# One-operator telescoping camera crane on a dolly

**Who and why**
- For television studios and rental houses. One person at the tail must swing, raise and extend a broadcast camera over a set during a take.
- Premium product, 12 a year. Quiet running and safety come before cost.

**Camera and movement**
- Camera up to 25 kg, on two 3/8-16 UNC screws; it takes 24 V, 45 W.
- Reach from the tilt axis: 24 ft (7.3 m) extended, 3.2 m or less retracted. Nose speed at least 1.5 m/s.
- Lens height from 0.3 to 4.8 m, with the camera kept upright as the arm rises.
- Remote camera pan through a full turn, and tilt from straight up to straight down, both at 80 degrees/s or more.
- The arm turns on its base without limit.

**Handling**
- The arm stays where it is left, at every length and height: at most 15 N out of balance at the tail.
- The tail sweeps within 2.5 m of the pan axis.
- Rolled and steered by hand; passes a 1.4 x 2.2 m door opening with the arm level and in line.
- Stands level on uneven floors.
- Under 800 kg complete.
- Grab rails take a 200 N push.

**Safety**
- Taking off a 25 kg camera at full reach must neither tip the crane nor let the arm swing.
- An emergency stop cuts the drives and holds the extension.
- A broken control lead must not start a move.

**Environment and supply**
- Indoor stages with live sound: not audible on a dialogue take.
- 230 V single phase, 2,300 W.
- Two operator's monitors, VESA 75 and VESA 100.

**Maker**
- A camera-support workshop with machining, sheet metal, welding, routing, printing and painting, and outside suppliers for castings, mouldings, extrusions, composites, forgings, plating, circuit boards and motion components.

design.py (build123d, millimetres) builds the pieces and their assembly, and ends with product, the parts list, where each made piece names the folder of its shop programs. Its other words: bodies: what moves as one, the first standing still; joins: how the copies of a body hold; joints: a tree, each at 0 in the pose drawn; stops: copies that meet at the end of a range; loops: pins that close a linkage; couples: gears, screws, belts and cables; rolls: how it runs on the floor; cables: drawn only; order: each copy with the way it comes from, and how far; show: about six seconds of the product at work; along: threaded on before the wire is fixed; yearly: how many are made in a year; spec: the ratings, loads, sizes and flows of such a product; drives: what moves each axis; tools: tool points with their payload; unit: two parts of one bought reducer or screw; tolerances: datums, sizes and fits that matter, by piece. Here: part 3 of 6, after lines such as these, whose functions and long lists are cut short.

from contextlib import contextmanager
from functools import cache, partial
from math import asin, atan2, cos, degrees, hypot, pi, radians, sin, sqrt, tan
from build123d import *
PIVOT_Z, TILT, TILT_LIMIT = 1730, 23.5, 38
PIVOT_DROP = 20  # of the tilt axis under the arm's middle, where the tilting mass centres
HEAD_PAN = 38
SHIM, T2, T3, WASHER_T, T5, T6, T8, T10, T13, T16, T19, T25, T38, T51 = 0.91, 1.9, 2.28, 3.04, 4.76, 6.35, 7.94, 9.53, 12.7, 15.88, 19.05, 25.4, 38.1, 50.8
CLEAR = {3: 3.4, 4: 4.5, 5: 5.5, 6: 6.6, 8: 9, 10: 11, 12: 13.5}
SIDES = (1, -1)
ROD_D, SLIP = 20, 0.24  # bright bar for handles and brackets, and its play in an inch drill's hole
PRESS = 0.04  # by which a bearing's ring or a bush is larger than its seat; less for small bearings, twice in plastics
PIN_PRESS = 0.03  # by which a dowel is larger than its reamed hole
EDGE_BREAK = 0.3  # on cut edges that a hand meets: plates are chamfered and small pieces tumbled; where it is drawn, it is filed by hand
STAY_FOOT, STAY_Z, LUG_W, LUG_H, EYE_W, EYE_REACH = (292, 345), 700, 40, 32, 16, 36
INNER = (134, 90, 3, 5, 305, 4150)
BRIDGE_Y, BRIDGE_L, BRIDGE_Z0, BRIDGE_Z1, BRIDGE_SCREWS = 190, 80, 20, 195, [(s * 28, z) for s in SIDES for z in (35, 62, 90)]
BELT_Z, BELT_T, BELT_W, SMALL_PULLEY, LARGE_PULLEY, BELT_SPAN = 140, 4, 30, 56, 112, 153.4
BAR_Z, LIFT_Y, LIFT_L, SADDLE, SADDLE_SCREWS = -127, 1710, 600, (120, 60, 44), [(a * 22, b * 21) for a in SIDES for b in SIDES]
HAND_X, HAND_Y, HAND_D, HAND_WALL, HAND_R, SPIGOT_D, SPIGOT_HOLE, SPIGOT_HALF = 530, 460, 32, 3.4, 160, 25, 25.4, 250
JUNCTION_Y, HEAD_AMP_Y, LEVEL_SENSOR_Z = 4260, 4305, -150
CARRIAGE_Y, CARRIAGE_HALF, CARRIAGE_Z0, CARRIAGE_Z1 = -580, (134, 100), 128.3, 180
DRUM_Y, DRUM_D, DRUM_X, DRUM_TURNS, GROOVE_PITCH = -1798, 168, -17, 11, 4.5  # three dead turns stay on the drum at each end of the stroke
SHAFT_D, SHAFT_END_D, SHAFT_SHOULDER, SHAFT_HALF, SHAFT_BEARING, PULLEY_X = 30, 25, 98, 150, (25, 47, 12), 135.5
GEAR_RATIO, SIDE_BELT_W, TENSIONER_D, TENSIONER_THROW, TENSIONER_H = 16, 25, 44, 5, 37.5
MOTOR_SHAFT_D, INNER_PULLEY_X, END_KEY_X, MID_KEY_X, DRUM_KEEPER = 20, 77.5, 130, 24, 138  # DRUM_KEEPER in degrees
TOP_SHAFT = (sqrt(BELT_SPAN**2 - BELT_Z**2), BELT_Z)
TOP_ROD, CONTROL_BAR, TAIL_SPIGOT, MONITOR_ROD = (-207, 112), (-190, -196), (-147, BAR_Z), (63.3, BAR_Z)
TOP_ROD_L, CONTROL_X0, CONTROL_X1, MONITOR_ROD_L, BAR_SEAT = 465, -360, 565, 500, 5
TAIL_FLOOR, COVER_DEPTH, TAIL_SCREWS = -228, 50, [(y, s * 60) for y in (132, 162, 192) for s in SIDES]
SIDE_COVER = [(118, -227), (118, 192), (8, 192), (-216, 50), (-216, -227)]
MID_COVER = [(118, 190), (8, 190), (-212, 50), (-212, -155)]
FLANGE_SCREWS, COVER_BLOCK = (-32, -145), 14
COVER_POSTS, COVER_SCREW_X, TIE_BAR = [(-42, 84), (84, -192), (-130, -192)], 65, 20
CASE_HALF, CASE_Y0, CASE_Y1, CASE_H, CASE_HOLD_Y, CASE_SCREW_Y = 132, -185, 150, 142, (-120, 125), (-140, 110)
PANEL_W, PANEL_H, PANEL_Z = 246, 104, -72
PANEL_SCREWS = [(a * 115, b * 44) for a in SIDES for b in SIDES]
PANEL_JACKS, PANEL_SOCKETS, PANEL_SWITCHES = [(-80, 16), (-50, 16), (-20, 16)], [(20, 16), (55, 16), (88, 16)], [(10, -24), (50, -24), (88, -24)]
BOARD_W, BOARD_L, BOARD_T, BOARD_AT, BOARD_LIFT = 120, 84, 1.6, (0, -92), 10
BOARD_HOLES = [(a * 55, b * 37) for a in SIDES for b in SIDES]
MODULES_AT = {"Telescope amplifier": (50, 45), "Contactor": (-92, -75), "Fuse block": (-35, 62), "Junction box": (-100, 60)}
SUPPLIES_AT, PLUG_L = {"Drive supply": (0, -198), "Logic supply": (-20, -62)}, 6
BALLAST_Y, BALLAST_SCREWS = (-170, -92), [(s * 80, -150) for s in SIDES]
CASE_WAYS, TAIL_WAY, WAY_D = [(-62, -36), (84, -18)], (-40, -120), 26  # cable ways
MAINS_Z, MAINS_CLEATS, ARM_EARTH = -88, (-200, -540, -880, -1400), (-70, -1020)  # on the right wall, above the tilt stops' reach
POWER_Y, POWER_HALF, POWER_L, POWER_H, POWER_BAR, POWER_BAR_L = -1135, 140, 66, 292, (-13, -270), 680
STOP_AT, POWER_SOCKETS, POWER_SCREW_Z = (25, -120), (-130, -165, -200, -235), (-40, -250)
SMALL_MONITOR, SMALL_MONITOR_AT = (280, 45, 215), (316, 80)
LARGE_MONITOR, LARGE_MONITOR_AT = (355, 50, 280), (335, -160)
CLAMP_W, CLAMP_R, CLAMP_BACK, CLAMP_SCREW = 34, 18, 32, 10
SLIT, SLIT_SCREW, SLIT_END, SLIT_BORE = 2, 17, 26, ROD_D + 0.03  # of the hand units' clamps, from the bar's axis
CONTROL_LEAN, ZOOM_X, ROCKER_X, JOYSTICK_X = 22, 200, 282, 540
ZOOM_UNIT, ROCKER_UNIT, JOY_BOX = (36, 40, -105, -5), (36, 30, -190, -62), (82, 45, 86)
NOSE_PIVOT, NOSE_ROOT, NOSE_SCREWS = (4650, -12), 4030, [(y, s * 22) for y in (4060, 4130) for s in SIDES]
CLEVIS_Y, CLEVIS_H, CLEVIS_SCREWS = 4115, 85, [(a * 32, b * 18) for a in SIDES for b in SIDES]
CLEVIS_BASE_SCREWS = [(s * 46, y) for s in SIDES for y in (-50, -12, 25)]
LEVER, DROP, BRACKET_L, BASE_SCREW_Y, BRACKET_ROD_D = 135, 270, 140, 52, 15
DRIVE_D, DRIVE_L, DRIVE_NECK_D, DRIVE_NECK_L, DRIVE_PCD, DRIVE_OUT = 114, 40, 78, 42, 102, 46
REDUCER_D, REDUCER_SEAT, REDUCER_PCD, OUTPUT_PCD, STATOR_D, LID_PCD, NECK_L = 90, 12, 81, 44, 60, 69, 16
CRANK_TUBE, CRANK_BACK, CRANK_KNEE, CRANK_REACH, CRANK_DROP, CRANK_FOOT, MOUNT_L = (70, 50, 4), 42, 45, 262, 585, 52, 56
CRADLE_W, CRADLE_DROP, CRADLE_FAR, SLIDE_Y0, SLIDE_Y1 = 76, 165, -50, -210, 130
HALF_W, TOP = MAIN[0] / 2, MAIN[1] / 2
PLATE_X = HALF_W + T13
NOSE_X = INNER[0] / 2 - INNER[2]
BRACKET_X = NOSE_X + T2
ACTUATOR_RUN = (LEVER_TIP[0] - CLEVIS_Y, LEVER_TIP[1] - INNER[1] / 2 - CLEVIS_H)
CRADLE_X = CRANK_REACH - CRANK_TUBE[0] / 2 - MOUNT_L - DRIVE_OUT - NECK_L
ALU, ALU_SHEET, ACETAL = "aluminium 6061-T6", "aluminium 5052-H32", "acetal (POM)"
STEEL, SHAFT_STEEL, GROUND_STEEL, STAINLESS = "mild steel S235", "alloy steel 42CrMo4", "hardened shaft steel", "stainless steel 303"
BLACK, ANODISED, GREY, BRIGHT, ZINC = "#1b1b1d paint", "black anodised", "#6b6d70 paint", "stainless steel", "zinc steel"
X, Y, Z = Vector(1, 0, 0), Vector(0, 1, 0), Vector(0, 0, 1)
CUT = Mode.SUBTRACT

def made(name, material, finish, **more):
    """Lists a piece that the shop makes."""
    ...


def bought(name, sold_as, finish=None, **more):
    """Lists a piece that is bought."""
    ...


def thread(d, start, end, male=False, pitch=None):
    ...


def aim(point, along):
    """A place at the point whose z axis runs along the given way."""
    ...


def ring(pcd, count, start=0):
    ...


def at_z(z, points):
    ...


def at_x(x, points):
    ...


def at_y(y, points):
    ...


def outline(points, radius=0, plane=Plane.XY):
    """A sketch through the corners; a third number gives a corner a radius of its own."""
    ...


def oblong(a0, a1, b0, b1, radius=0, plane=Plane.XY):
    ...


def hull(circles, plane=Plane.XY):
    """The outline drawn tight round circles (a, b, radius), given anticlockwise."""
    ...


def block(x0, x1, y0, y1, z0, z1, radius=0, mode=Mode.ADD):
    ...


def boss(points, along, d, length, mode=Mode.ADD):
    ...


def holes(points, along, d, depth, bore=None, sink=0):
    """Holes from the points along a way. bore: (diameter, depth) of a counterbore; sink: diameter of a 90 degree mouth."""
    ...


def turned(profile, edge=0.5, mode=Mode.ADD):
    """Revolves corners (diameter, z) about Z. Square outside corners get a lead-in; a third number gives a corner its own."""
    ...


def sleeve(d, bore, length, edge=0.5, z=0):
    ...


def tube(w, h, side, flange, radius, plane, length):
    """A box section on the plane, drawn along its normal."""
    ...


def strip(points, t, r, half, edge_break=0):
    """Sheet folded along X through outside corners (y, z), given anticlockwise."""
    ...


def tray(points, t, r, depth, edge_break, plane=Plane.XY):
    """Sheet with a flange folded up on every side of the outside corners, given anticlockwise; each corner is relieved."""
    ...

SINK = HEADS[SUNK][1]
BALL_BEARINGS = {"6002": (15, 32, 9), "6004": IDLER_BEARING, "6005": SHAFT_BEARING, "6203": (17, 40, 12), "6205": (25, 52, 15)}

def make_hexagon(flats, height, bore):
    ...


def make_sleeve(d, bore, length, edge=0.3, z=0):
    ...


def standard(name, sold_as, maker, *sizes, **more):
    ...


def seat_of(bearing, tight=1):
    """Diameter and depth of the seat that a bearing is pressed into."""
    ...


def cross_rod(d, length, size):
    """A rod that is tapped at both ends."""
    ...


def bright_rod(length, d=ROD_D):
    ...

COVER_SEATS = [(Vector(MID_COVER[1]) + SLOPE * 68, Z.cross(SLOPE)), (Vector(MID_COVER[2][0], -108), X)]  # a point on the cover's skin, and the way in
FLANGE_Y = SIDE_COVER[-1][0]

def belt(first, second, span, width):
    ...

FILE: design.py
@bought("Side belt", "toothed belt 576-8M, 25 wide, carbon cord", "black rubber", material="rubber", grams=80)
def make_side_belt():
    return belt(LARGE_PULLEY, SMALL_PULLEY, BELT_SPAN, SIDE_BELT_W)


@bought("Carriage belt", "open-length toothed belt 8M, 30 wide, steel cord", "black rubber", material="rubber", grams=760)
def make_carriage_belt():  # its two ends meet in the carriage's clamp; drawn endless
    return belt(SMALL_PULLEY, SMALL_PULLEY, BRIDGE_Y - DRUM_Y - TOP_SHAFT[0], BELT_W)


TENSIONER = "eccentric belt tension roller 44 x 27, sealed bearing, throw 5, for M8"


@bought("Tensioner hub", TENSIONER, "steel", material="steel C45")
def make_tensioner_hub():
    with BuildPart() as part:
        turned([(0, 0), (30, 0), (30, 9), (26, 9), (26, TENSIONER_H - 1.3), (30, TENSIONER_H - 1.3), (30, TENSIONER_H), (0, TENSIONER_H)], 0.3)
        holes([(TENSIONER_THROW, 0, 0)], Z, CLEAR[8], TENSIONER_H)
    return part.part


@bought("Tensioner roller", TENSIONER, "steel", material="bearing steel 100Cr6", grams=150)
def make_tensioner_roller():
    return make_sleeve(TENSIONER_D, 26.1, 27, z=9.1)


GEARBOX, GEARBOX_L, SERVO_L = f"planetary gearbox 80 frame, {GEAR_RATIO}:1, 120 N m", 92, 160
SERVO = "servo motor 48 V 750 W 3000 rpm 2.4 N m, 80 frame, with encoder, thermistor and spring brake 3.2 N m"
SERVO_SCREWS = ring(90, 4, 45)
SERVO_SOCKET_Y, SERVO_SOCKETS = -13, {"motor": (-98, 10), "encoder": (-83, 6), "brake": (-71, 4)}
OUTPUT_L = PULLEY_X + SIDE_BELT_W / 2 + 2 - HALF_W


@bought("Gearbox case", GEARBOX, "aluminium", grams=1900, threads=[thread(6, (a, b, 0), (a, b, -14)) for a, b in ring(70, 4, 45)] + [thread(5, (a, b, -GEARBOX_L), (a, b, 14 - GEARBOX_L)) for a, b in SERVO_SCREWS])
def make_gearbox_case():
    with BuildPart() as part:
        block(-40, 40, -40, 40, -GEARBOX_L, 22 - GEARBOX_L, 6)
        turned([(0, -GEARBOX_L), (80, -GEARBOX_L, 0), (80, 0), (49.96, 0), (49.96, 3), (0, 3)])
        holes([(0, 0, 3)], -Z, 27.1, 3 + GEARBOX_L)
        holes([(0, 0, -GEARBOX_L)], Z, 70, 4)
        holes(at_z(0, ring(70, 4, 45)), -Z, 6, 14)
        holes(at_z(-GEARBOX_L, SERVO_SCREWS), Z, 5, 14)
    return part.part


@bought("Gearbox output", GEARBOX, "steel", grams=400, threads=[thread(6, (0, 0, OUTPUT_L), (0, 0, OUTPUT_L - 16))])
def make_gearbox_output():
    shoulder = SHAFT_SHOULDER + SHAFT_BEARING[2] - HALF_W
    with BuildPart() as part:
        turned([(0, -50), (27, -50), (27, shoulder), (MOTOR_SHAFT_D, shoulder), (MOTOR_SHAFT_D, OUTPUT_L), (0, OUTPUT_L)])
        block(-3, 3, 0, MOTOR_SHAFT_D / 2 + 2.5, OUTPUT_L - 38, OUTPUT_L - 2)
        holes([(0, 0, OUTPUT_L)], -Z, 6, 16)
    return part.part


@bought("Gearbox input", GEARBOX, "steel", grams=110)
def make_gearbox_input():
    with BuildPart() as part:
        turned([(19, 3.2 - GEARBOX_L), (27, 3.2 - GEARBOX_L), (27, -50.5), (0, -50.5), (0, 36 - GEARBOX_L), (19, 36 - GEARBOX_L)])
        block(-3, 3, 0, 12.3, -GEARBOX_L, 35 - GEARBOX_L, mode=CUT)
    return part.part


@bought("Servo case", SERVO, "#2a2a2c paint", grams=2700)
def make_servo_case():
    with BuildPart() as part:
        block(-40, 40, -40, 40, -SERVO_L, 0, 6)
        for a, b in ring(104, 4, 45):
            block(a - 11, a + 11, b - 11, b + 11, -SERVO_L, -8, 3, CUT)
        boss([(0, 0, 0)], Z, 69.96, 3)
        holes([(0, 0, 3)], -Z, 19.1, 140)
        holes([(0, 0, -20)], -Z, 44, 70)
        for z, d in SERVO_SOCKETS.values():
            plug_socket((40, SERVO_SOCKET_Y, z), X, d)
        holes(at_z(0, SERVO_SCREWS), -Z, CLEAR[5], 8)
    return part.part


@bought("Servo rotor", SERVO, "steel", grams=900)
def make_servo_rotor():
    with BuildPart() as part:
        turned([(0, -135), (19, -135), (19, -89.9), (43, -89.9), (43, -20.1), (19, -20.1), (19, 35), (0, 35)])
        block(-3, 3, 0, 12, 8, 33)
    return part.part


ENCODER = "multi-turn absolute encoder, hollow shaft 25, 24 V"


@bought("Stroke encoder case", ENCODER, "#2a2a2c paint", grams=220)
def make_stroke_encoder_case():
    with BuildPart() as part:
        sleeve(58, 33.1, 30, z=2)
        block(-42, -20, -7, 7, 0, 3, 3)
        holes([(-36, 0, 3)], -Z, CLEAR[4], 3)
    return part.part


@bought("Stroke encoder hub", ENCODER, "steel", grams=60)
def make_stroke_encoder_hub():
    start = SHAFT_SHOULDER + SHAFT_BEARING[2] - PLATE_X
    with BuildPart() as part:
        turned([(SHAFT_END_D, start), (32, start), (32, 1), (33, 1), (33, SHAFT_HALF + 0.5 - PLATE_X), (SHAFT_END_D, SHAFT_HALF + 0.5 - PLATE_X)], 0.3)
    return part.part


@made("Middle cover", ALU_SHEET, "#29292b paint")
def make_middle_cover(edge_break=EDGE_BREAK):
    with BuildPart() as part:
        strip(MID_COVER, T2, 4, HALF_W - 0.5, edge_break)
        for p, way in COVER_SEATS:
            holes([(s * COVER_SCREW_X, p.X, p.Y) for s in SIDES], (0, way.X, way.Y), CLEAR[5] + 0.5, T2)
    return part.part


def side_cover(side, edge_break=EDGE_BREAK):
    """Its face lies at z = 0, with the arm's y along x; the left one is the right one's mirror image, less the hole for the small monitor's rod."""
    flat = lambda points: [(-side * y, z) for y, z in points]
    with BuildPart() as part:
        tray(flat(SIDE_COVER)[::-side], T2, 4, COVER_DEPTH + T2 - 0.5, edge_break)
        holes(at_z(0, flat(COVER_POSTS)), Z, CLEAR[5], T2)
        holes(at_z(0, flat([CONTROL_BAR] + [MONITOR_ROD] * (side > 0))), Z, ROD_D + 2, T2)
        holes(at_z(0, flat([TAIL_SPIGOT])), Z, SPIGOT_D + 2, T2)
        holes([(-side * FLANGE_Y, z, COVER_DEPTH + T2 - COVER_BLOCK / 2) for z in FLANGE_SCREWS], -side * X, CLEAR[4] + 0.5, T2)
    return part.part


@made("Right cover", ALU_SHEET, "#29292b paint")
def make_right_cover():
    return side_cover(1)


@made("Left cover", ALU_SHEET, "#29292b paint")
def make_left_cover():
    return side_cover(-1)


@bought("Cover block", "panel mounting block 14 x 14 x 28, tapped M4 and cross drilled", "aluminium", material=ALU, threads=[thread(4, (0, -COVER_BLOCK / 2, 0), (0, COVER_BLOCK / 2, 0))])
def make_cover_block():
    half = COVER_BLOCK / 2
    with BuildPart() as part:
        block(-half, half, -half, half, -half, 3 * half, 1)
        holes([(0, -half, 0)], Y, 4, COVER_BLOCK)
        holes([(-half, 0, COVER_BLOCK)], X, CLEAR[4], COVER_BLOCK)
    return part.part


def make_standoff(d, flats, length, stud):
    with BuildPart() as part:
        add(make_hexagon(flats, length, d))
        boss([(0, 0, -stud)], Z, d, stud + max(length - 2.5 * d, 2))
    return part.part


def standoff(d, flats, length, stud):
    return standard(f"Standoff M{d}x{length}", f"hexagon standoff M{d} x {length}, male and female", make_standoff, d, flats, length, stud, finish="brass", material="brass C360",
                    threads=[thread(d, (0, 0, 0), (0, 0, -stud), True), thread(d, (0, 0, length), (0, 0, max(length - 2.5 * d, 2)))])


@made("Top rod", STAINLESS, BRIGHT)
def make_top_rod():
    return bright_rod(TOP_ROD_L)


@made("Control bar", STAINLESS, BRIGHT)
def make_control_bar():
    with BuildPart() as part:
        add(bright_rod(CONTROL_X1 - CONTROL_X0))
        holes([(-ROD_D / 2, 0, HALF_W + T13 / 2 - CONTROL_X0)], X, 6.2, BAR_SEAT)  # the right knob's tip keys it against turning
    return part.part


@made("Small monitor rod", STAINLESS, BRIGHT)
def make_small_monitor_rod():
    return bright_rod(MONITOR_ROD_L)


@made("Large monitor rod", STAINLESS, BRIGHT)
def make_large_monitor_rod():
    return bright_rod(POWER_BAR_L)


# ======================================================================= electronics
# Each module: what it is sold as, width, length, height, grams, and its keyed sockets (the face, the place on that face, the cable's diameter)
MODULES = {
    "Telescope amplifier": ("servo amplifier 48 V, 20 A lasting, 40 A peak, safe torque off, braking resistor", 50, 140, 95, 750,
                            {"supply": (-X, (-25, 37), 10), "motor": (-X, (55, 57), 10), "encoder": (-X, (55, 78), 6), "bus in": (Y, (-15, 33), 3), "bus out": (-X, (-55, 43), 3)}),
    "Contactor": ("DC contactor 48 V 60 A, coil 24 V 2 W", 40, 44, 60, 280, {"in": (Z, (-9, 8), 11.5), "out": (-Y, (-8, 42), 10), "coil": (X, (17, 33), 3)}),
    "Fuse block": ("fuse block with keyed plugs: 48 V ways of 40 A and 20 A, 24 V ways of 3 A and 4 A", 50, 100, 60, 220,
                   {"48 V": (-X, (32, 42), 10), "telescope": (X, (-8, 37), 10), "head": (-Y, (-14, 43), 8), "24 V": (Z, (12, 22), 6), "board": (Y, (-4, 38), 4), "camera": (-X, (2, 17), 4)}),
    "Junction box": ("die-cast junction box with keyed plugs for camera supply 24 V 5 A, lens data and video", 50, 80, 30, 160,
                     {"supply": (X, (0, 17), 4), "harness": (-X, (0, 17), 11), "trunk": (-Y, (0, 17), 8), "lens": (Y, (15, 17), 3), "video": (Y, (-17, 17), 6)}),
    "Head amplifier": ("three-axis servo amplifier 48 V, each 8 A lasting and 16 A peak, CAN, safe torque off, brake output, analogue input", 56, 130, 36, 380,
                       {"harness": (X, (-25, 18), 11), "motor": (-X, (10, 12), 8), "encoder": (-X, (40, 24), 5), "pan": (Y, (-16, 18), 6), "tilt": (Y, (0, 18), 6), "level": (Y, (16, 18), 3)}),
    "Inclinometer": ("inclinometer sensor, 0.05 degree, 5 V", 36, 40, 20, 90, {"lead": (X, (0, 11), 3)}),
    "Drive supply": ("power supply 100-240 V to 48 V 42 A 2000 W, with its own blower, mains filter and fuse", 115, 220, 41, 1900,
                     {"mains": (X, (-88, 18), 9), "loop": (X, (-73, 18), 5), "out": (X, (101, 21), 11.5)}),
    "Logic supply": ("power supply 100-240 V to 24 V 6.5 A 150 W, with fuse", 56, 150, 30, 420, {"mains": (-Y, (0, 18), 5), "out": (Z, (0, 2.8), 6), "monitors": (Z, (-20, -60), 3)})}


def socket_on(module, port):
    """The floor of a module's socket, and the way that it faces."""
    _, w, length, h, _, ports = MODULES[module]
    face, (a, b), _ = ports[port]
    return Vector((a, b, h) if face.Z else (face.X * w / 2, a, b) if face.X else (a, face.Y * length / 2, b)), face


def plug_socket(at, way, d):
    """A shroud for the plug of a cable of this diameter, with its keyway."""
    boss([at], way, d + 6, PLUG_L)
    holes([Vector(at) + way * PLUG_L], -way, d + 2, PLUG_L)
    with Locations(aim(at, way) * Pos(d / 2 + 1, 0, PLUG_L)):
        Box(2, 1.5, PLUG_L, align=(Align.CENTER, Align.CENTER, Align.MAX), mode=CUT)


def module_screws(module):
    return [s * (MODULES[module][2] / 2 + PLUG_L + 5) for s in SIDES]


def make_module(module):
    _, w, length, h, _, ports = MODULES[module]
    with BuildPart() as part:
        block(-w / 2, w / 2, -length / 2, length / 2, 0, h, 2)
        block(-8, 8, -length / 2 - PLUG_L - 10, length / 2 + PLUG_L + 10, 0, 2, 2)
        holes([(0, y, 2) for y in module_screws(module)], -Z, CLEAR[4], 2)
        for port, (*_, d) in ports.items():
            plug_socket(*socket_on(module, port), d)
    return part.part


for unit, (catalogue, *_, grams, _) in MODULES.items():
    standard(unit, catalogue, make_module, unit, finish=BLACK if unit == "Junction box" else "aluminium", grams=grams)


@made("Case top", ALU, ANODISED)
def make_case_top():  # carries and cools the telescope amplifier
    with BuildPart() as part:
        block(-CASE_HALF, CASE_HALF, CASE_Y0, CASE_Y1, -T13, 0, 5)
        holes([(s * (HALF_W + T13 / 2), y, 0) for s in SIDES for y in CASE_HOLD_Y], -Z, CLEAR[6], T13)
        holes([(x, y + along, 0) for module, (x, y) in MODULES_AT.items() for along in module_screws(module)], -Z, 4, T13)
        holes([(BOARD_AT[0] + x, BOARD_AT[1] + y, 0) for x, y in BOARD_HOLES], -Z, 3, T13)
        holes(at_z(0, CASE_WAYS), -Z, WAY_D, T13)
        holes(at_z(0, BALLAST_SCREWS), -Z, 8, T13)
        for s in SIDES:
            holes([(s * CASE_HALF, y, -T13 / 2) for y in CASE_SCREW_Y], -s * X, 5, 14)
    return part.part


@made("Tail trim weight", STEEL, BLACK)
def make_tail_trim_weight():  # balances the arm about its pivot
    with BuildPart() as part:
        block(3 - HALF_W, HALF_W - 3, *BALLAST_Y, 0, T38, 8)
        holes(at_z(T38, BALLAST_SCREWS), -Z, CLEAR[8], T38)
    return part.part


GLAND_HOLE = 20.5
CASE_OUT, CASE_REAR, CASE_FRONT = CASE_HALF + T3, CASE_Y0 - T3 - 0.3, CASE_Y1 + T3 + 0.3
HARNESS_SOCKETS, CASE_GLANDS, ENCODER_SOCKET = [(-100, -30), (-45, -56)], [(-101, -120), (-20, -100)], (100, -56)


@made("Case tray", ALU_SHEET, BLACK)
def make_case_tray(edge_break=EDGE_BREAK):
    with BuildPart() as part:
        tray([(-CASE_OUT, CASE_REAR), (CASE_OUT, CASE_REAR), (CASE_OUT, CASE_FRONT), (-CASE_OUT, CASE_FRONT)], T3, 3, CASE_H - 0.5, edge_break, Plane.XY.offset(-CASE_H))
        extrude(oblong(-105, 105, PANEL_Z - 38, PANEL_Z + 38, 4, Plane.XZ.offset(-CASE_REAR)), -T3, mode=CUT)
        holes([(x, CASE_REAR, PANEL_Z + z) for x, z in PANEL_SCREWS], Y, 5.4, T3)
        holes(at_y(CASE_FRONT, HARNESS_SOCKETS + CASE_GLANDS), -Y, GLAND_HOLE, T3)
        holes(at_y(CASE_FRONT, [ENCODER_SOCKET]), -Y, 16.2, T3)
        for s in SIDES:
            holes([(s * CASE_OUT, y, -T13 / 2) for y in CASE_SCREW_Y], -s * X, CLEAR[5], T3)
        for k in range(-4, 5):  # vents
            block(22 * k - 3, 22 * k + 3, -30, 110, -CASE_H, T3 - CASE_H, 2.5, CUT)
        if edge_break:
            chamfer(faces().sort_by(Axis.Z)[0].inner_wires().edges(), edge_break)
    return part.part


@bought("Clinch nut", "CLINCH M4")
def make_clinch_nut():
    with BuildPart() as part:
        turned([(4, -0.9), (5.4, -0.9), (5.4, 0), (7.9, 0), (7.9, 2), (4, 2)], 0)
    return part.part


@made("Connector panel", ALU_SHEET, BLACK)
def make_connector_panel():
    with BuildPart() as part:
        block(-PANEL_W / 2, PANEL_W / 2, -PANEL_H / 2, PANEL_H / 2, 0, T3, 4)
        for points, d in ((PANEL_SCREWS, CLEAR[4]), (PANEL_JACKS, 10.2), (PANEL_SOCKETS, 16.2), (PANEL_SWITCHES, 6.2)):
            holes(at_z(T3, points), -Z, d, T3)
        block(-82, -26, -23, -17, 0, T3, 2.5, CUT)  # vent
    return part.part


def make_fitting(d, head, proud, behind, bore=0):
    """A panel fitting: its collar lies on z = 0, its threaded body runs toward -z."""
    with BuildPart() as part:
        turned([(bore, -behind), (d, -behind), (d, 0), (head, 0), (head, 3), (0.75 * head, 3), (0.75 * head, proud), (bore, proud)])
    return part.part


def fitting(name, sold_as, finish, grams, d, pitch, *sizes):
    """A fitting and its thin nut."""
    standard(name, sold_as, make_fitting, d, *sizes, finish=finish, grams=grams, threads=[thread(d, (0, 0, 0), (0, 0, -sizes[2]), True, pitch)])
    standard(f"Panel nut M{d}", f"thin panel nut M{d} x {pitch}", make_hexagon, d + 4, 3, d, finish=ZINC, material="brass C360", threads=[thread(d, (0, 0, 0), (0, 0, 3), False, pitch)])
    return name, f"Panel nut M{d}"


JACK = fitting("Video socket", "BNC panel socket 75 ohm", "chrome", 12, 10, 0.75, 14, 14, 14)
SOCKET = fitting("Control socket", "keyed locking 8-pin panel socket M16, 5 A", "chrome", 20, 16, 1, 20, 8, 17)
SWITCH = fitting("Toggle switch", "toggle switch 24 V 3 A", "chrome", 8, 6, 0.75, 9, 16, 14)
GLAND = fitting("Cable gland", "cable gland M20 with clamp", "black plastic", 14, 20, 1.5, 26, 22, 10, 12.2)
HARNESS_SOCKET = fitting("Harness socket", "keyed locking panel socket M20, 3 poles 30 A, 6 signal poles and a coaxial one", "chrome", 35, 20, 1.5, 26, 18, 14)
INLET = fitting("Mains inlet", "locking mains inlet M20, 250 V 16 A, with earth", "#2450a0 plastic", 40, 20, 1.5, 28, 30, 14)
BREAKER = fitting("Mains switch", "two-pole mains switch with 16 A thermal breaker, 250 V, panel mount M20", "black plastic", 45, 20, 1.5, 26, 9, 30)


@bought("Stop button", "emergency stop button, latching, 2 NC contacts, 24 V 3 A", "#c0281e plastic", grams=60, threads=[thread(22, (0, 0, 0), (0, 0, -14), True, 1)])
def make_stop_button():
    with BuildPart() as part:
        turned([(0, -34), (20, -34), (20, -14), (22, -14), (22, 0), (29, 0), (29, 12), (20, 12), (20, 20), (34, 20), (34, 27), (24, 32), (0, 33)])
    return part.part


standard("Panel nut M22", "thin panel nut M22 x 1", make_hexagon, 27, 3, 22, finish="black plastic", material="PA6", threads=[thread(22, (0, 0, 0), (0, 0, 3), pitch=1)])


@made("Control board", "FR4", "green")
def make_control_board():
    with BuildPart() as part:
        block(-BOARD_W / 2, BOARD_W / 2, -BOARD_L / 2, BOARD_L / 2, 0, BOARD_T)
        holes(at_z(BOARD_T, BOARD_HOLES), -Z, 3.2, BOARD_T)
    return part.part


POWER_POST = POWER_HALF - T13 / 2
POWER_TOP_SCREWS = [(a * POWER_POST, b * 18) for a in SIDES for b in SIDES]
POWER_SKIN_SCREWS = [(s * POWER_POST, z) for s in SIDES for z in POWER_SCREW_Z]
MAINS_GLAND, BREAKER_AT, SUPPLY_GLANDS = (88, -36), (88, -91), [(CASE_GLANDS[0][0], -95), (CASE_GLANDS[1][0], -62)]
EARTH_STUDS, COVER_EARTH = {"supply": (108, -112), "cover": (-62, -104), "arm": (ARM_EARTH[0], -22)}, (60, -215)  # each is masked bare for its tag


@made("Power case top", ALU, ANODISED)
def make_power_case_top():
    with BuildPart() as part:
        block(-POWER_HALF, POWER_HALF, -POWER_L / 2, POWER_L / 2, -T13, 0, 1)
        holes(at_z(0, SADDLE_SCREWS), -Z, CLEAR[5], T13)
        holes(at_z(0, POWER_TOP_SCREWS), -Z, CLEAR[6], T13)
    return part.part


def power_side(sockets):
    with BuildPart() as part:
        extrude(outline([(-POWER_L / 2, -T13), (-POWER_L / 2, -POWER_H, 5), (POWER_L / 2, -POWER_H), (POWER_L / 2, -T13)], plane=Plane.YZ), T13 / 2, both=True)
        holes(at_x(T13 / 2, [POWER_BAR]), -X, ROD_D + SLIP, T13)
        holes([(0, POWER_BAR[0], -POWER_H)], Z, 6, POWER_H + POWER_BAR[1])
        holes([(0, s * 18, -T13) for s in SIDES], -Z, 6, 18)
        for s in SIDES:
            holes([(0, s * POWER_L / 2, z) for z in POWER_SCREW_Z], -s * Y, 4, 12)
        if sockets:
            holes([(T13 / 2, -18, z) for z in POWER_SOCKETS], -X, 16.5, T13)
        else:  # the drive supply's air comes in here, and leaves through the cover's floor
            holes([(T13 / 2, y, z) for y in (-14, 0, 14) for z in range(-234, -120, 14)], -X, 8, T13)
    return part.part


@made("Socket side", ALU, ANODISED)
def make_socket_side():
    return power_side(True)


@made("Plain side", ALU, ANODISED)
def make_plain_side():
    return power_side(False)


@made("Power case back", ALU_SHEET, BLACK)
def make_power_case_back():
    with BuildPart() as part:
        extrude(oblong(-POWER_HALF, POWER_HALF, -POWER_H, -1, 3, Plane.XZ), -T5)
        holes(at_y(0, POWER_SKIN_SCREWS), Y, CLEAR[4], T5)
        holes([(x + along, 0, z) for module, (x, z) in SUPPLIES_AT.items() for along in module_screws(module)], Y, 4, T5)
        holes(at_y(0, EARTH_STUDS.values()), Y, 4, T5)
        holes(at_y(0, [MAINS_GLAND, BREAKER_AT]), Y, GLAND_HOLE, T5)
    return part.part


@bought("Earth tag", "earth ring terminal M4 with toothed washer", "tin", material="copper")
def make_earth_tag():
    with BuildPart() as part:
        extrude(hull([(0, 0, 5), (0, -12, 2)]), 1.5)
        boss([(0, -8, 2.5)], -Y, 4.6, 6)
        holes([(0, 0, 1.5)], -Z, CLEAR[4], 1.5)
    return part.part


@made("Power case cover", ALU_SHEET, "#3a3a3d paint")
def make_power_case_cover():
    rear = -POWER_L / 2 - T2
    with BuildPart() as part:
        strip([(rear, -1), (rear, -POWER_H - T2), (POWER_L / 2 + T5, -POWER_H - T2)], T2, 3, POWER_HALF)
        holes(at_y(rear, [*POWER_SKIN_SCREWS, COVER_EARTH]), Y, CLEAR[4], T2)
        holes(at_y(rear, [STOP_AT]), Y, 22.5, T2)
        holes(at_y(rear, SUPPLY_GLANDS), Y, GLAND_HOLE, T2)
        for x in range(30, 120, 10):  # vents
            block(x - 2, x + 2, -18, 26, -POWER_H - T2, -POWER_H, 1.5, CUT)
        holes([(s * POWER_POST, POWER_BAR[0], -POWER_H - T2) for s in SIDES], Z, 8, T2)
    return part.part


# ======================================================================= monitors and hand units
def monitor(w, t, h, vesa):
    """Its back lies at y = 0, with a VESA pattern of M4."""
    with BuildPart() as part:
        extrude(oblong(-w / 2, w / 2, -h / 2, h / 2, 6, Plane.XZ), t)
        extrude(oblong(18 - w / 2, w / 2 - 18, 28 - h / 2, h / 2 - 20, 2, Plane.XZ.offset(t)), -5, mode=CUT)
        boss([(x, -t, 13 - h / 2) for x in range(-50, 51, 20)], -Y, 8, 1.5)
        holes(at_y(0, square(vesa)), -Y, 4, 10)
    return part.part


def square(side):
    return [(a * side / 2, b * side / 2) for a in SIDES for b in SIDES]


def vesa_threads(side):
    return [thread(4, (x, 0, z), (x, -10, z)) for x, z in square(side)]


@bought("Small monitor", "10.4 inch video monitor, 24 V 15 W, VESA 75", "#2b2d2e plastic", grams=1800, threads=vesa_threads(75))
def make_small_monitor():
    return monitor(*SMALL_MONITOR, 75)


@bought("Large monitor", "15 inch video monitor, 24 V 30 W, VESA 100", "#66696b plastic", grams=3600, threads=vesa_threads(100))
def make_large_monitor():
    return monitor(*LARGE_MONITOR, 100)


@made("Bar clamp", ALU, ANODISED)
def make_bar_clamp():
    with BuildPart() as part:
        extrude(outline([(-CLAMP_R - 2, -CLAMP_R, 5), (CLAMP_BACK, -CLAMP_R), (CLAMP_BACK, CLAMP_R), (-CLAMP_R - 2, CLAMP_R, 5)], plane=Plane.YZ), CLAMP_W / 2, both=True)
        holes([(-CLAMP_W / 2, 0, 0)], X, ROD_D + SLIP, CLAMP_W)
        holes([(0, CLAMP_BACK, s * CLAMP_SCREW) for s in SIDES], -Y, 5, 16)
        holes([(0, -CLAMP_R - 2, 0)], Y, 6, CLAMP_R)
    return part.part


def split_clamp(w, way, bottom, top, slit):
    """A bore for the control bar, slit toward that way, with a screw from the top across the slit."""
    holes([(-w / 2, 0, 0)], X, SLIT_BORE, w)
    holes([(0, way * SLIT_SCREW, top)], -Z * top, 6, abs(top - bottom), (CLEAR[6], abs(top)))
    if slit:
        block(-w / 2, w / 2, *sorted((0, way * SLIT_END)), -SLIT / 2, SLIT / 2, mode=CUT)


def joystick_clamp(slit=True):
    with BuildPart() as part:
        extrude(outline([(-SLIT_END, -CLAMP_R, 3), (CLAMP_BACK, -CLAMP_R), (CLAMP_BACK, CLAMP_R), (-SLIT_END, CLAMP_R, 3)], plane=Plane.YZ), CLAMP_W / 2, both=True)
        holes([(0, CLAMP_BACK, s * CLAMP_SCREW) for s in SIDES], -Y, 5, 16)
        split_clamp(CLAMP_W, -1, CLAMP_R, -CLAMP_R, slit)
    return part.part


@made("Joystick clamp", ALU, ANODISED)
def make_joystick_clamp():
    return joystick_clamp()


SMALL_CLAMPS, LARGE_CLAMPS = (-40, 40), (-158, 158)


def mount_plate(corners, clamps, screws):
    """Its face lies on the backs of bar clamps at y = 0."""
    with BuildPart() as part:
        extrude(outline(corners, 6, Plane.XZ), T5, dir=Y)
        holes([(x, T5, s * CLAMP_SCREW) for x in clamps for s in SIDES], -Y, CLEAR[5], T5, sink=SINK[5])
        holes(at_y(T5, screws), -Y, CLEAR[4], T5)
    return part.part


SMALL_VESA = [(x, z + SMALL_MONITOR_AT[1]) for x, z in square(75)]
LARGE_VESA = [(x, z + LARGE_MONITOR_AT[1]) for x, z in square(100)]
JOY_Z = CLAMP_R + 1 + JOY_BOX[2] / 2
JOY_SCREWS = [(12 + x, JOY_Z + z) for x, z in square(68)]


@made("Small monitor plate", ALU_SHEET, BLACK)
def make_small_monitor_plate():
    return mount_plate([(-58, -20), (58, -20), (58, 132), (-58, 132)], SMALL_CLAMPS, SMALL_VESA)


@made("Large monitor plate", ALU_SHEET, BLACK)
def make_large_monitor_plate():
    return mount_plate([(-175, 20), (-175, -30), (-65, -225), (65, -225), (175, -30), (175, 20)], LARGE_CLAMPS, LARGE_VESA)


@made("Joystick plate", ALU_SHEET, GREY)
def make_joystick_plate():
    return mount_plate([(-29, -20), (20, -20), (53, 19), (53, 105), (-29, 105)], [0], JOY_SCREWS)


@made("Joystick box", ALU, GREY)
def make_joystick_box():
    w, t, h = JOY_BOX
    with BuildPart() as part:
        extrude(oblong(-w / 2, w / 2, -h / 2, h / 2, 4, Plane.XZ), t)
        extrude(oblong(-29, 29, -36, 36, 10, Plane.XZ), t - 5, mode=CUT)
        holes([(0, -t, 0)], Y, 30.5, 5)
        holes([(s * 20, -t, 0) for s in SIDES], Y, 3, 5)
        holes(at_y(0, square(68)), -Y, 4, 12)
        holes([(-w / 2, -24, 0)], X, 6, 13)
    return part.part


@bought("Joystick", "two-axis Hall joystick 5 V, outputs 0.5 to 4.5 V, panel mount", "#45474a plastic", grams=70)
def make_joystick():
    with BuildPart() as part:
        turned([(0, -26), (30, -26), (30, 0), (48, 0), (48, 3), (26, 3), (14, 12), (7, 14), (7, 24), (14, 26), (14, 38), (0, 40)])
        holes([(s * 20, 0, 3) for s in SIDES], -Z, CLEAR[3], 3)
    return part.part


UNIT_FACE, ROCKER_SCREW = -36, 34

def hand_unit(w, top, bottom, rocker, slit=True):
    with BuildPart() as part:
        extrude(outline([(UNIT_FACE, bottom), (-2, bottom), (-2, -16, 8), (SLIT_END, -16, 3), (SLIT_END, 16, 3), (-2, 16, 8), (-2, top), (UNIT_FACE, top)], 5, Plane.YZ), w / 2, both=True)
        split_clamp(w, 1, -16, 16, slit)
        extrude(oblong(-8, 8, rocker - 28, rocker + 28, 5, Plane.XZ.offset(-UNIT_FACE)), -22.5, mode=CUT)
        holes([(0, UNIT_FACE, rocker + s * ROCKER_SCREW) for s in SIDES], Y, 3, 9)
        holes([(0, UNIT_FACE + 17, bottom)], Z, 11, rocker - 24 - bottom)
    return part.part


@made("Zoom grip", ALU, "#2f8fe0 paint")
def make_zoom_grip():
    return hand_unit(*ZOOM_UNIT)


@made("Telescope grip", ALU, GREY)
def make_telescope_grip():
    return hand_unit(*ROCKER_UNIT)


@bought("Rocker", "Hall rocker 5 V, output 0.5 to 4.5 V, spring centred, with a contact that closes off centre", "#15161c plastic", grams=35)
def make_rocker():
    with BuildPart() as part:
        block(-7.5, 7.5, -27, 27, -12, 0, 5)
        block(-10, 10, -40, 40, 0, 2, 8)
        extrude(outline([(-26, 2), (26, 2), (24, 11), (0, 6), (-24, 11)], plane=Plane.YZ), 5, both=True)
        holes([(0, s * ROCKER_SCREW, 2) for s in SIDES], -Z, CLEAR[3], 2)
    return part.part


@bought("Lead gland", "push-in strain relief 11 for a 4 mm lead", "chrome", material="brass C360")
def make_lead_gland():
    with BuildPart() as part:
        turned([(4.4, -8), (11 + 2 * PRESS, -8), (11 + 2 * PRESS, 0), (13, 0), (13, 22), (8, 45), (4.4, 45)], 0.3)
    return part.part


# ======================================================================= nose
def nose_plate(side):
    """About the levelling axis; its outer face lies at x = 0."""
    root, h, way = NOSE_ROOT - NOSE_PIVOT[0], INNER[1] / 2 - INNER[3] - 2, -side * X
    seat, width = seat_of(BALL_BEARINGS["6002"], 0.5)
    with BuildPart() as part:
        extrude(hull([(0, 0, 26), (-200, h - 4 - NOSE_PIVOT[1], 4), (root + 4, h - 4 - NOSE_PIVOT[1], 4), (root + 4, 4 - h - NOSE_PIVOT[1], 4)], Plane.YZ), T13, dir=way)
        holes([(0, 0, 0)], way, seat, width, sink=seat + 1)
        holes([(0, 0, 0)], way, 27, T13)
        holes([(0, y - NOSE_PIVOT[0], z - NOSE_PIVOT[1]) for y, z in NOSE_SCREWS], way, 6, T13)
        if side < 0:
            for module, y in (("Junction box", JUNCTION_Y), ("Head amplifier", HEAD_AMP_Y)):
                holes([(0, y + along - NOSE_PIVOT[0], -NOSE_PIVOT[1]) for along in module_screws(module)], way, 4, T13)
    return part.part


@made("Right nose plate", ALU, ANODISED)
def make_right_nose_plate():
    return nose_plate(1)


@made("Left nose plate", ALU, ANODISED)
def make_left_nose_plate():
    return nose_plate(-1)


@made("Levelling shaft", GROUND_STEEL, "steel")
def make_levelling_shaft():
    return cross_rod(BRACKET_ROD_D, 2 * BRACKET_X - 0.4, 8)


@made("Levelling sleeve", ALU, ANODISED)
def make_levelling_sleeve():
    return make_sleeve(20, BRACKET_ROD_D + 0.1, 2 * (NOSE_X - 9))


@made("Levelling washer", "stainless steel 304", BRIGHT)
def make_levelling_washer():
    return make_sleeve(20, BRACKET_ROD_D + 0.2, T2, 0)


@made("Lever rod", GROUND_STEEL, "steel")
def make_lever_rod():
    return cross_rod(BRACKET_ROD_D, 2 * BRACKET_X, 8)


@made("Lever sleeve", ACETAL, "#8a8c8e plastic")
def make_lever_sleeve():
    return make_sleeve(19, BRACKET_ROD_D + 0.1, BRACKET_X - EYE_W / 2 - 0.2)


@made("Bracket plate", ALU, ANODISED)
def make_bracket_plate():
    low, half = -DROP - T13 / 2, BRACKET_L / 2
    with BuildPart() as part:
        extrude(hull([(0, LEVER, 18), (-half + 10, low, 10), (half - 10, low, 10)], Plane.YZ), T8)
        holes([(0, 0, 0), (0, 0, LEVER)], X, CLEAR[8], T8)
        holes([(0, s * BASE_SCREW_Y, low) for s in SIDES], X, CLEAR[6], T8)
        holes([(0, y, LEVEL_SENSOR_Z) for y in module_screws("Inclinometer")], X, 4, T8)
    return part.part


@made("Head mount", ALU, ANODISED)
def make_head_mount():
    with BuildPart() as part:
        block(-BRACKET_X, BRACKET_X, -BRACKET_L / 2 + 5, BRACKET_L / 2 - 5, 0, T13, 2)
        holes([(0, 0, T13)], -Z, DRIVE_NECK_D + 0.1, T13)
        holes(at_z(T13, ring(DRIVE_PCD, 4, 45)), -Z, 5, T13)
        for s in SIDES:
            holes([(s * BRACKET_X, b * BASE_SCREW_Y, T13 / 2) for b in SIDES], -s * X, 6, 18)
    return part.part


@made("Clevis base", ALU, ANODISED)
def make_clevis_base():  # spreads the actuator's thrust to the section's side walls
    with BuildPart() as part:
        block(-NOSE_X, NOSE_X, -60, INNER[5] - CLEVIS_Y, 0, T13, 4)
        holes(at_z(T13, CLEVIS_BASE_SCREWS), -Z, CLEAR[5], T13)
        holes(at_z(T13, CLEVIS_SCREWS), -Z, 6, T13)
    return part.part


@made("Actuator clevis", ALU, ANODISED)
def make_actuator_clevis():
    pin = CLEVIS_H - T13
    side = [(39, 0, 0), (39, 11, 0), (21, 11, 5), (21, pin + 14, 0), (10.2, pin + 14, 0), (10.2, pin - 22, 5)]
    with BuildPart() as part:
        extrude(outline(side + [(-x, z, r) for x, z, r in side[::-1]], plane=Plane.XZ), 25, both=True)
        holes([(-21, 0, pin)], X, 10 - PIN_PRESS, 42)
        holes(at_z(11, CLEVIS_SCREWS), -Z, CLEAR[6], 11)
    return part.part


ACTUATOR = "linear actuator, ball screw, 48 V 300 W servo with encoder, brake and end switches, 200 stroke, 3000 N, 70 mm/s"
ACTUATOR_SOCKETS = {"motor": ((-46, 102, -26), 8), "encoder": ((-46, 124, -26), 5)}


@bought("Actuator case", ACTUATOR, "#1f1f21 paint", grams=1900)
def make_actuator_case():
    with BuildPart() as part:
        extrude(hull([(0, 0, 12), (34, 0, 12)], Plane.YZ), 10, both=True)
        extrude(hull([(0, 0, 24), (-46, 0, 26)], Plane.XZ.offset(-72)), 42)
        boss([(0, 72, 0)], Y, 36, 330)
        boss([(-46, 72, 0)], Y, 48, 130)
        holes([(0, 402, 0)], -Y, 18.1, 330)
        holes([(-10, 0, 0)], X, 10.05, 20)
        block(-55, -37, 90, 135, -26, -20, 2)
        for at, d in ACTUATOR_SOCKETS.values():
            plug_socket(at, -Z, d)
    return part.part


@bought("Actuator rod", ACTUATOR, BRIGHT, grams=350)
def make_actuator_rod():
    with BuildPart() as part:
        boss([(-EYE_W / 2, 0, 0)], X, 28, EYE_W)
        boss([(0, 0, 0)], -Y, 12, 22)
        boss([(0, -20, 0)], -Y, 18, 330)
        holes([(-EYE_W / 2, 0, 0)], X, BRACKET_ROD_D + 0.05, EYE_W)
    return part.part


# ======================================================================= remote head; pan and tilt share one drive
LID_SCREWS, REDUCER_SCREWS, OUTPUT_SCREWS, DRIVE_SCREWS = ring(LID_PCD, 3, 90), ring(REDUCER_PCD, 8, 22.5), ring(OUTPUT_PCD, 4, 45), ring(DRIVE_PCD, 4, 45)
LEAD_AT, MOTOR_LEAD, ENCODER_LEAD = (-21, 0), (-23.5, -2), (-22, 3)
LID_TOP, CABLE_BORE = DRIVE_NECK_L + 4, 17  # an M12 plug passes the bore


@made("Drive housing", ALU, ANODISED)
def make_drive_housing():
    with BuildPart() as part:
        turned([(REDUCER_D, -DRIVE_L), (DRIVE_D, -DRIVE_L), (DRIVE_D, 0), (DRIVE_NECK_D, 0), (DRIVE_NECK_D, DRIVE_NECK_L), (STATOR_D, DRIVE_NECK_L), (STATOR_D, 4), (54, 4), (54, -REDUCER_SEAT), (REDUCER_D, -REDUCER_SEAT)])
        holes(at_z(0, DRIVE_SCREWS), -Z, CLEAR[5], DRIVE_L)
        holes(at_z(-REDUCER_SEAT, REDUCER_SCREWS), Z, 4, 11)
        holes(at_z(DRIVE_NECK_L, LID_SCREWS), -Z, 3, 9)
    return part.part


@made("Drive lid", ALU, ANODISED)
def make_drive_lid():
    with BuildPart() as part:
        turned([(CABLE_BORE, -2), (STATOR_D - 0.1, -2), (STATOR_D - 0.1, 0), (DRIVE_NECK_D - 0.4, 0), (DRIVE_NECK_D - 0.4, 4), (CABLE_BORE, 4)], 1)
        holes(at_z(4, LID_SCREWS), -Z, CLEAR[3], 4)
        holes(at_z(4, [LEAD_AT]), -Z, 12, 6)
    return part.part


standard("Drive socket", "keyed hybrid panel socket M12, 4 poles 8 A and 8 signal poles", make_fitting, 12, 15, 8, 7, finish="chrome", grams=12, threads=[thread(12, (0, 0, 0), (0, 0, -7), True, 1)])


REDUCER = "strain wave reducer size 20, 100:1, 40 N m, hollow, with cable sleeve, seals and cross roller bearing for a moment of 187 N m"
HEAD_MOTOR = "frameless servo motor 60 x 20, 48 V 100 W, 0.32 N m"
HEAD_ENCODER = "dual absolute ring encoder for motor and output, 17 bit, multi-turn without battery, 5 V"


@bought("Reducer case", REDUCER, "steel", grams=520)
def make_reducer_case():
    with BuildPart() as part:
        turned([(28.1, -REDUCER_SEAT), (REDUCER_D - 0.03, -REDUCER_SEAT), (REDUCER_D - 0.03, -22), (72, -22), (72, -39), (64.1, -39), (64.1, -20), (28.1, -20)], 0.3)
        holes(at_z(-REDUCER_SEAT, REDUCER_SCREWS), -Z, CLEAR[4], 10)
    return part.part


@bought("Reducer output", REDUCER, "steel", grams=360, threads=[thread(5, (a, b, -DRIVE_OUT), (a, b, 11 - DRIVE_OUT)) for a, b in OUTPUT_SCREWS])
def make_reducer_output():  # its sleeve keeps the cables off the fast shaft, and carries the output's code ring
    with BuildPart() as part:
        turned([(30, -DRIVE_OUT), (64, -DRIVE_OUT), (64, -20.1), (52.2, -20.1), (52.2, -32), (28.1, -32), (28.1, -40), (20, -40), (20, 38), (CABLE_BORE, 38), (CABLE_BORE, -42), (30, -42)], 0.3)
        holes(at_z(-DRIVE_OUT, OUTPUT_SCREWS), Z, 5, 11)
    return part.part


@bought("Wave generator", REDUCER, "steel", grams=220)
def make_wave_generator():
    with BuildPart() as part:
        turned([(21, -39), (28, -39), (28, -31.9), (52, -31.9), (52, -20.1), (28, -20.1), (28, 32), (21, 32)], 0.3)
    return part.part


@bought("Head stator", HEAD_MOTOR, "copper", grams=210)
def make_head_stator():
    return make_sleeve(STATOR_D - 0.05, 38, 20, z=4)


@bought("Head rotor", HEAD_MOTOR, "steel", grams=70)
def make_head_rotor():
    return make_sleeve(37, 28.05, 20, z=4)


@bought("Encoder reader", HEAD_ENCODER, "green plastic", grams=12)
def make_encoder_reader():
    with BuildPart() as part:
        sleeve(STATOR_D - 0.05, 37, 3, z=27)
        block(19, 25, -5, 5, 30, 33, 1)
        block(14.5, 25, -5, 5, 33, 37, 1)  # the output's read head
        holes(at_z(30, [MOTOR_LEAD]), -Z, 4.6, 3)
    return part.part


@bought("Encoder ring", HEAD_ENCODER, "blackened steel", grams=10)
def make_encoder_ring():
    return make_sleeve(36, 28.05, 5, z=26)


@bought("Output code ring", "magnetic code ring 28 x 20 x 4", "blackened steel", grams=8)
def make_output_code_ring():
    return make_sleeve(28, 20.05, 4, z=33)


@made("Output neck", ALU, ANODISED)
def make_output_neck():
    with BuildPart() as part:
        turned([(CABLE_BORE, -NECK_L), (64, -NECK_L), (64, 0), (29.96, 0), (29.96, 3), (CABLE_BORE, 3)])
        holes(at_z(0, OUTPUT_SCREWS), -Z, CLEAR[5], NECK_L)
    return part.part


MITRE, CRANK_GLAND = 22.5, 100
CRANK_SLANT, CRANK_UPRIGHT = (CRANK_REACH - CRANK_KNEE) * sqrt(2), CRANK_DROP - CRANK_REACH + CRANK_KNEE


def crank_tube(start, end, first, second):
    """A length of the head's box tube along x, its ends mitred by these angles."""
    h, w, wall = CRANK_TUBE
    lean = lambda angle: h * tan(radians(angle))
    tube(w, h, wall, wall, wall + 1, Plane.YZ.offset(start - h), end - start + 2 * h)
    extrude(outline([(start - lean(first), -h), (end - lean(second), -h), (end + lean(second), h), (start + lean(first), h)], plane=Plane.XZ), w, both=True, mode=Mode.INTERSECT)


@made("Crank top", ALU, BLACK)
def make_crank_top():
    h, _, wall = CRANK_TUBE
    with BuildPart() as part:
        crank_tube(-CRANK_BACK, CRANK_KNEE, 0, MITRE)
        holes(at_z(h / 2, OUTPUT_SCREWS), -Z, CLEAR[5], wall)
        holes([(0, 0, h / 2)], -Z, CABLE_BORE, wall)
        holes(at_z(-h / 2, OUTPUT_SCREWS), Z, 9.5, wall)  # for the screws and their key
    return part.part


@made("Crank slant", ALU, BLACK)
def make_crank_slant():
    with BuildPart() as part:
        crank_tube(0, CRANK_SLANT, -MITRE, MITRE)
    return part.part


@made("Crank upright", ALU, BLACK)
def make_crank_upright():
    h, _, wall = CRANK_TUBE
    with BuildPart() as part:
        crank_tube(0, CRANK_UPRIGHT + CRANK_FOOT, -MITRE, 0)
        holes([(CRANK_UPRIGHT + LEAD_AT[0], 0, -h / 2)], Z, 24, wall)
        holes([(CRANK_UPRIGHT - CRANK_GLAND, 0, h / 2)], -Z, GLAND_HOLE, wall)
    return part.part


@bought("Tube plug", "ribbed plug for 70 x 50 x 4 tube", "black plastic", material="LDPE")
def make_tube_plug():
    h, w, wall = CRANK_TUBE
    with BuildPart() as part:
        block(-w / 2, w / 2, -h / 2, h / 2, 0, 3, wall + 1)
        block(wall - PRESS - w / 2, w / 2 + PRESS - wall, wall - PRESS - h / 2, h / 2 + PRESS - wall, -10, 0, 1.2)
        block(6 - w / 2, w / 2 - 6, 6 - h / 2, h / 2 - 6, -10, 0, mode=CUT)
    return part.part


@made("Tilt mount", ALU, BLACK)
def make_tilt_mount():
    with BuildPart() as part:
        turned([(DRIVE_NECK_D + 0.2, 0), (DRIVE_D, 0), (DRIVE_D, MOUNT_L - 8), (DRIVE_D - 16, MOUNT_L), (0, MOUNT_L), (0, MOUNT_L - 4), (DRIVE_NECK_D + 0.2, MOUNT_L - 4)])
        holes(at_z(MOUNT_L, [LEAD_AT]), -Z, 24, 4)  # for the drive's plug
        holes(at_z(0, DRIVE_SCREWS), Z, 5, 16)
    return part.part


CRADLE_SCREWS, SLIDE_SCREWS, CAMERA_SCREWS = (-24, 0, 24), [(a * 26, b * 24) for a in SIDES for b in SIDES], (-110, 75)


@made("Cradle upright", ALU, ANODISED)
def make_cradle_upright():
    with BuildPart() as part:
        extrude(hull([(0, 0, CRADLE_W / 2), (4 - CRADLE_W / 2, -CRADLE_DROP - T13 + 1, 4), (CRADLE_W / 2 - 4, -CRADLE_DROP - T13 + 1, 4)], Plane.YZ), T13, dir=-X)
        holes(at_x(0, OUTPUT_SCREWS), -X, CLEAR[5], T13)
        holes([(0, y, -CRADLE_DROP - T13 / 2) for y in CRADLE_SCREWS], -X, CLEAR[6], T13)
    return part.part


@made("Cradle floor", ALU, ANODISED)
def make_cradle_floor():
    with BuildPart() as part:
        block(CRADLE_FAR, CRADLE_X - T13, -CRADLE_W / 2, CRADLE_W / 2, -T13, 0, 2)
        holes(at_z(0, SLIDE_SCREWS), -Z, CLEAR[6], T13)
        holes([(CRADLE_X - T13, y, -T13 / 2) for y in CRADLE_SCREWS], -X, 6, 20)
    return part.part


@made("Camera plate", ALU, GREY)
def make_camera_plate():
    with BuildPart() as part:
        block(-40, 40, SLIDE_Y0, SLIDE_Y1, 0, T10, 8)
        holes(at_z(T10, SLIDE_SCREWS), -Z, 6, T10)
        with BuildSketch():  # slots for 3/8-16 UNC camera screws, to balance the camera
            with Locations(*[(0, y) for y in CAMERA_SCREWS]):
                SlotOverall(56, 10, rotation=90)
        extrude(amount=T10, mode=CUT)
    return part.part


UNC = dict(pitch=1.588)


@bought("Camera screw", "the camera's own screw, 3/8-16 UNC x 20, knurled", BRIGHT, prop=True, material="stainless steel 304", threads=[thread(9.525, (0, 0, 0), (0, 0, -20), True, **UNC)])
def make_camera_screw():
    with BuildPart() as part:
        turned([(0, -20), (9.525, -20), (9.525, 0), (26, 0), (26, 12), (0, 12)])
    return part.part


@bought("Camera", "broadcast camera 24 V 45 W with zoom lens, matte box and viewfinder", "#38393b plastic", grams=17000, prop=True,
        threads=[thread(9.525, (0, y, 0), (0, y, 14), **UNC) for y in CAMERA_SCREWS])
def make_camera():
    axis = CRADLE_DROP - T10 - 20
    with BuildPart() as part:
        block(-36, 36, -140, 110, 0, 50, 8)
        extrude(outline([(-150, 45), (90, 45), (90, 225), (-60, 235), (-150, 215)], 12, Plane.YZ), 62, both=True)
        extrude(oblong(-215, -145, 90, 215, 8, Plane.YZ), 48, both=True)
        extrude(outline([(-90, 225), (-70, 275), (95, 275), (95, 220), (70, 220), (70, 255), (-55, 255), (-65, 225)], 4, Plane.YZ), 13, both=True)
        boss([(-10, 75, 265)], (-1, 0, 0), 44, 60)
        boss([(-62, 95, 270)], (0, -1, 0.5), 52, 95)
        boss([(0, 85, axis)], Y, 84, 130)
        boss([(0, 170, axis)], Y, 104, 70)
        extrude(oblong(35, 78, axis - 45, axis + 30, 14, Plane.XZ.offset(-200)), 105)
        loft([oblong(-60, 60, axis - 58, axis + 58, 6, Plane.XZ.offset(-235)), oblong(-92, 92, axis - 72, axis + 72, 6, Plane.XZ.offset(-320))])
        loft([oblong(-50, 50, axis - 48, axis + 48, 6, Plane.XZ.offset(-245)), oblong(-88, 88, axis - 68, axis + 68, 6, Plane.XZ.offset(-320))], mode=CUT)
        boss([(s * 30, 100, 25) for s in SIDES], Y, 15, 200)
        block(-42, 42, 240, 256, 15, axis - 50, 3)
        holes([(0, y, 0) for y in CAMERA_SCREWS], Z, 9.525, 14)
    return part.part


# ======================================================================= fitting
WORLD = Location()
YOKE = Pos(0, 0, PIVOT_Z)
PIVOT = YOKE * Rot(TILT, 0, 0)
ARM = PIVOT * Pos(0, 0, PIVOT_DROP)
TAIL = ARM * Pos(0, DRUM_Y, 0)
CASE = TAIL * Pos(0, 0, TAIL_FLOOR)
POWER = ARM * Pos(0, POWER_Y, -TOP)
CARRIAGE = ARM * Pos(0, CARRIAGE_Y, 0)
UPRIGHT = Rot(-TILT, 0, 0)
SMALL_SCREEN = TAIL * Pos(SMALL_MONITOR_AT[0], *MONITOR_ROD) * UPRIGHT
LARGE_SCREEN = POWER * Pos(LARGE_MONITOR_AT[0], *POWER_BAR) * UPRIGHT
CONTROLS = TAIL * Pos(0, *CONTROL_BAR) * Rot(-TILT - CONTROL_LEAN, 0, 0)
ACTUATOR_AT = ARM * Pos(0, CLEVIS_Y, INNER[1] / 2 + CLEVIS_H) * Rot(degrees(atan2(ACTUATOR_RUN[1], ACTUATOR_RUN[0])), 0, 0)
LEVEL = ARM * Pos(0, *NOSE_PIVOT) * UPRIGHT
PAN_DRIVE = LEVEL * Pos(0, 0, -DROP - T13)
HEAD = PAN_DRIVE * Rot(0, 0, HEAD_PAN) * Pos(0, 0, -DRIVE_OUT - NECK_L - CRANK_TUBE[0] / 2)
CRADLE = HEAD * Pos(0, 0, -CRANK_DROP)
TILT_DRIVE = CRADLE * Pos(CRADLE_X + NECK_L + DRIVE_OUT, 0, 0) * Rot(0, 90, 0)

PLACES, BODIES, JOINS, JOINTS, STOPS, ORDER = {}, {"dolly": []}, [], [], [], []
BENCH = {"body": "dolly", "frame": WORLD, "steps": ORDER, "groups": 0}


def use(body=None, frame=None):
    """What is fitted from here on belongs to this body, and is placed in this frame."""
    BENCH.update({k: v for k, v in (("body", body), ("frame", frame)) if v is not None})


def point(frame, p=(0, 0, 0)):
    return [round(v, 4) for v in (frame * Pos(*p)).position]


def heading(frame, way):
    return [round(v, 7) for v in ((frame * Pos(*way)).position - frame.position).normalized()]


def copy_of(name, place, body=None):
    PLACES.setdefault(name, []).append(BENCH["frame"] * place)
    BODIES.setdefault(body or BENCH["body"], []).append(label := f"{name}-{len(PLACES[name])}")
    return label


def step(labels, way, travel, **more):
    BENCH["steps"].append({"put": labels, **({"from": heading(BENCH["frame"], way), "travel": travel} if way is not None else {}), **more})
    return labels
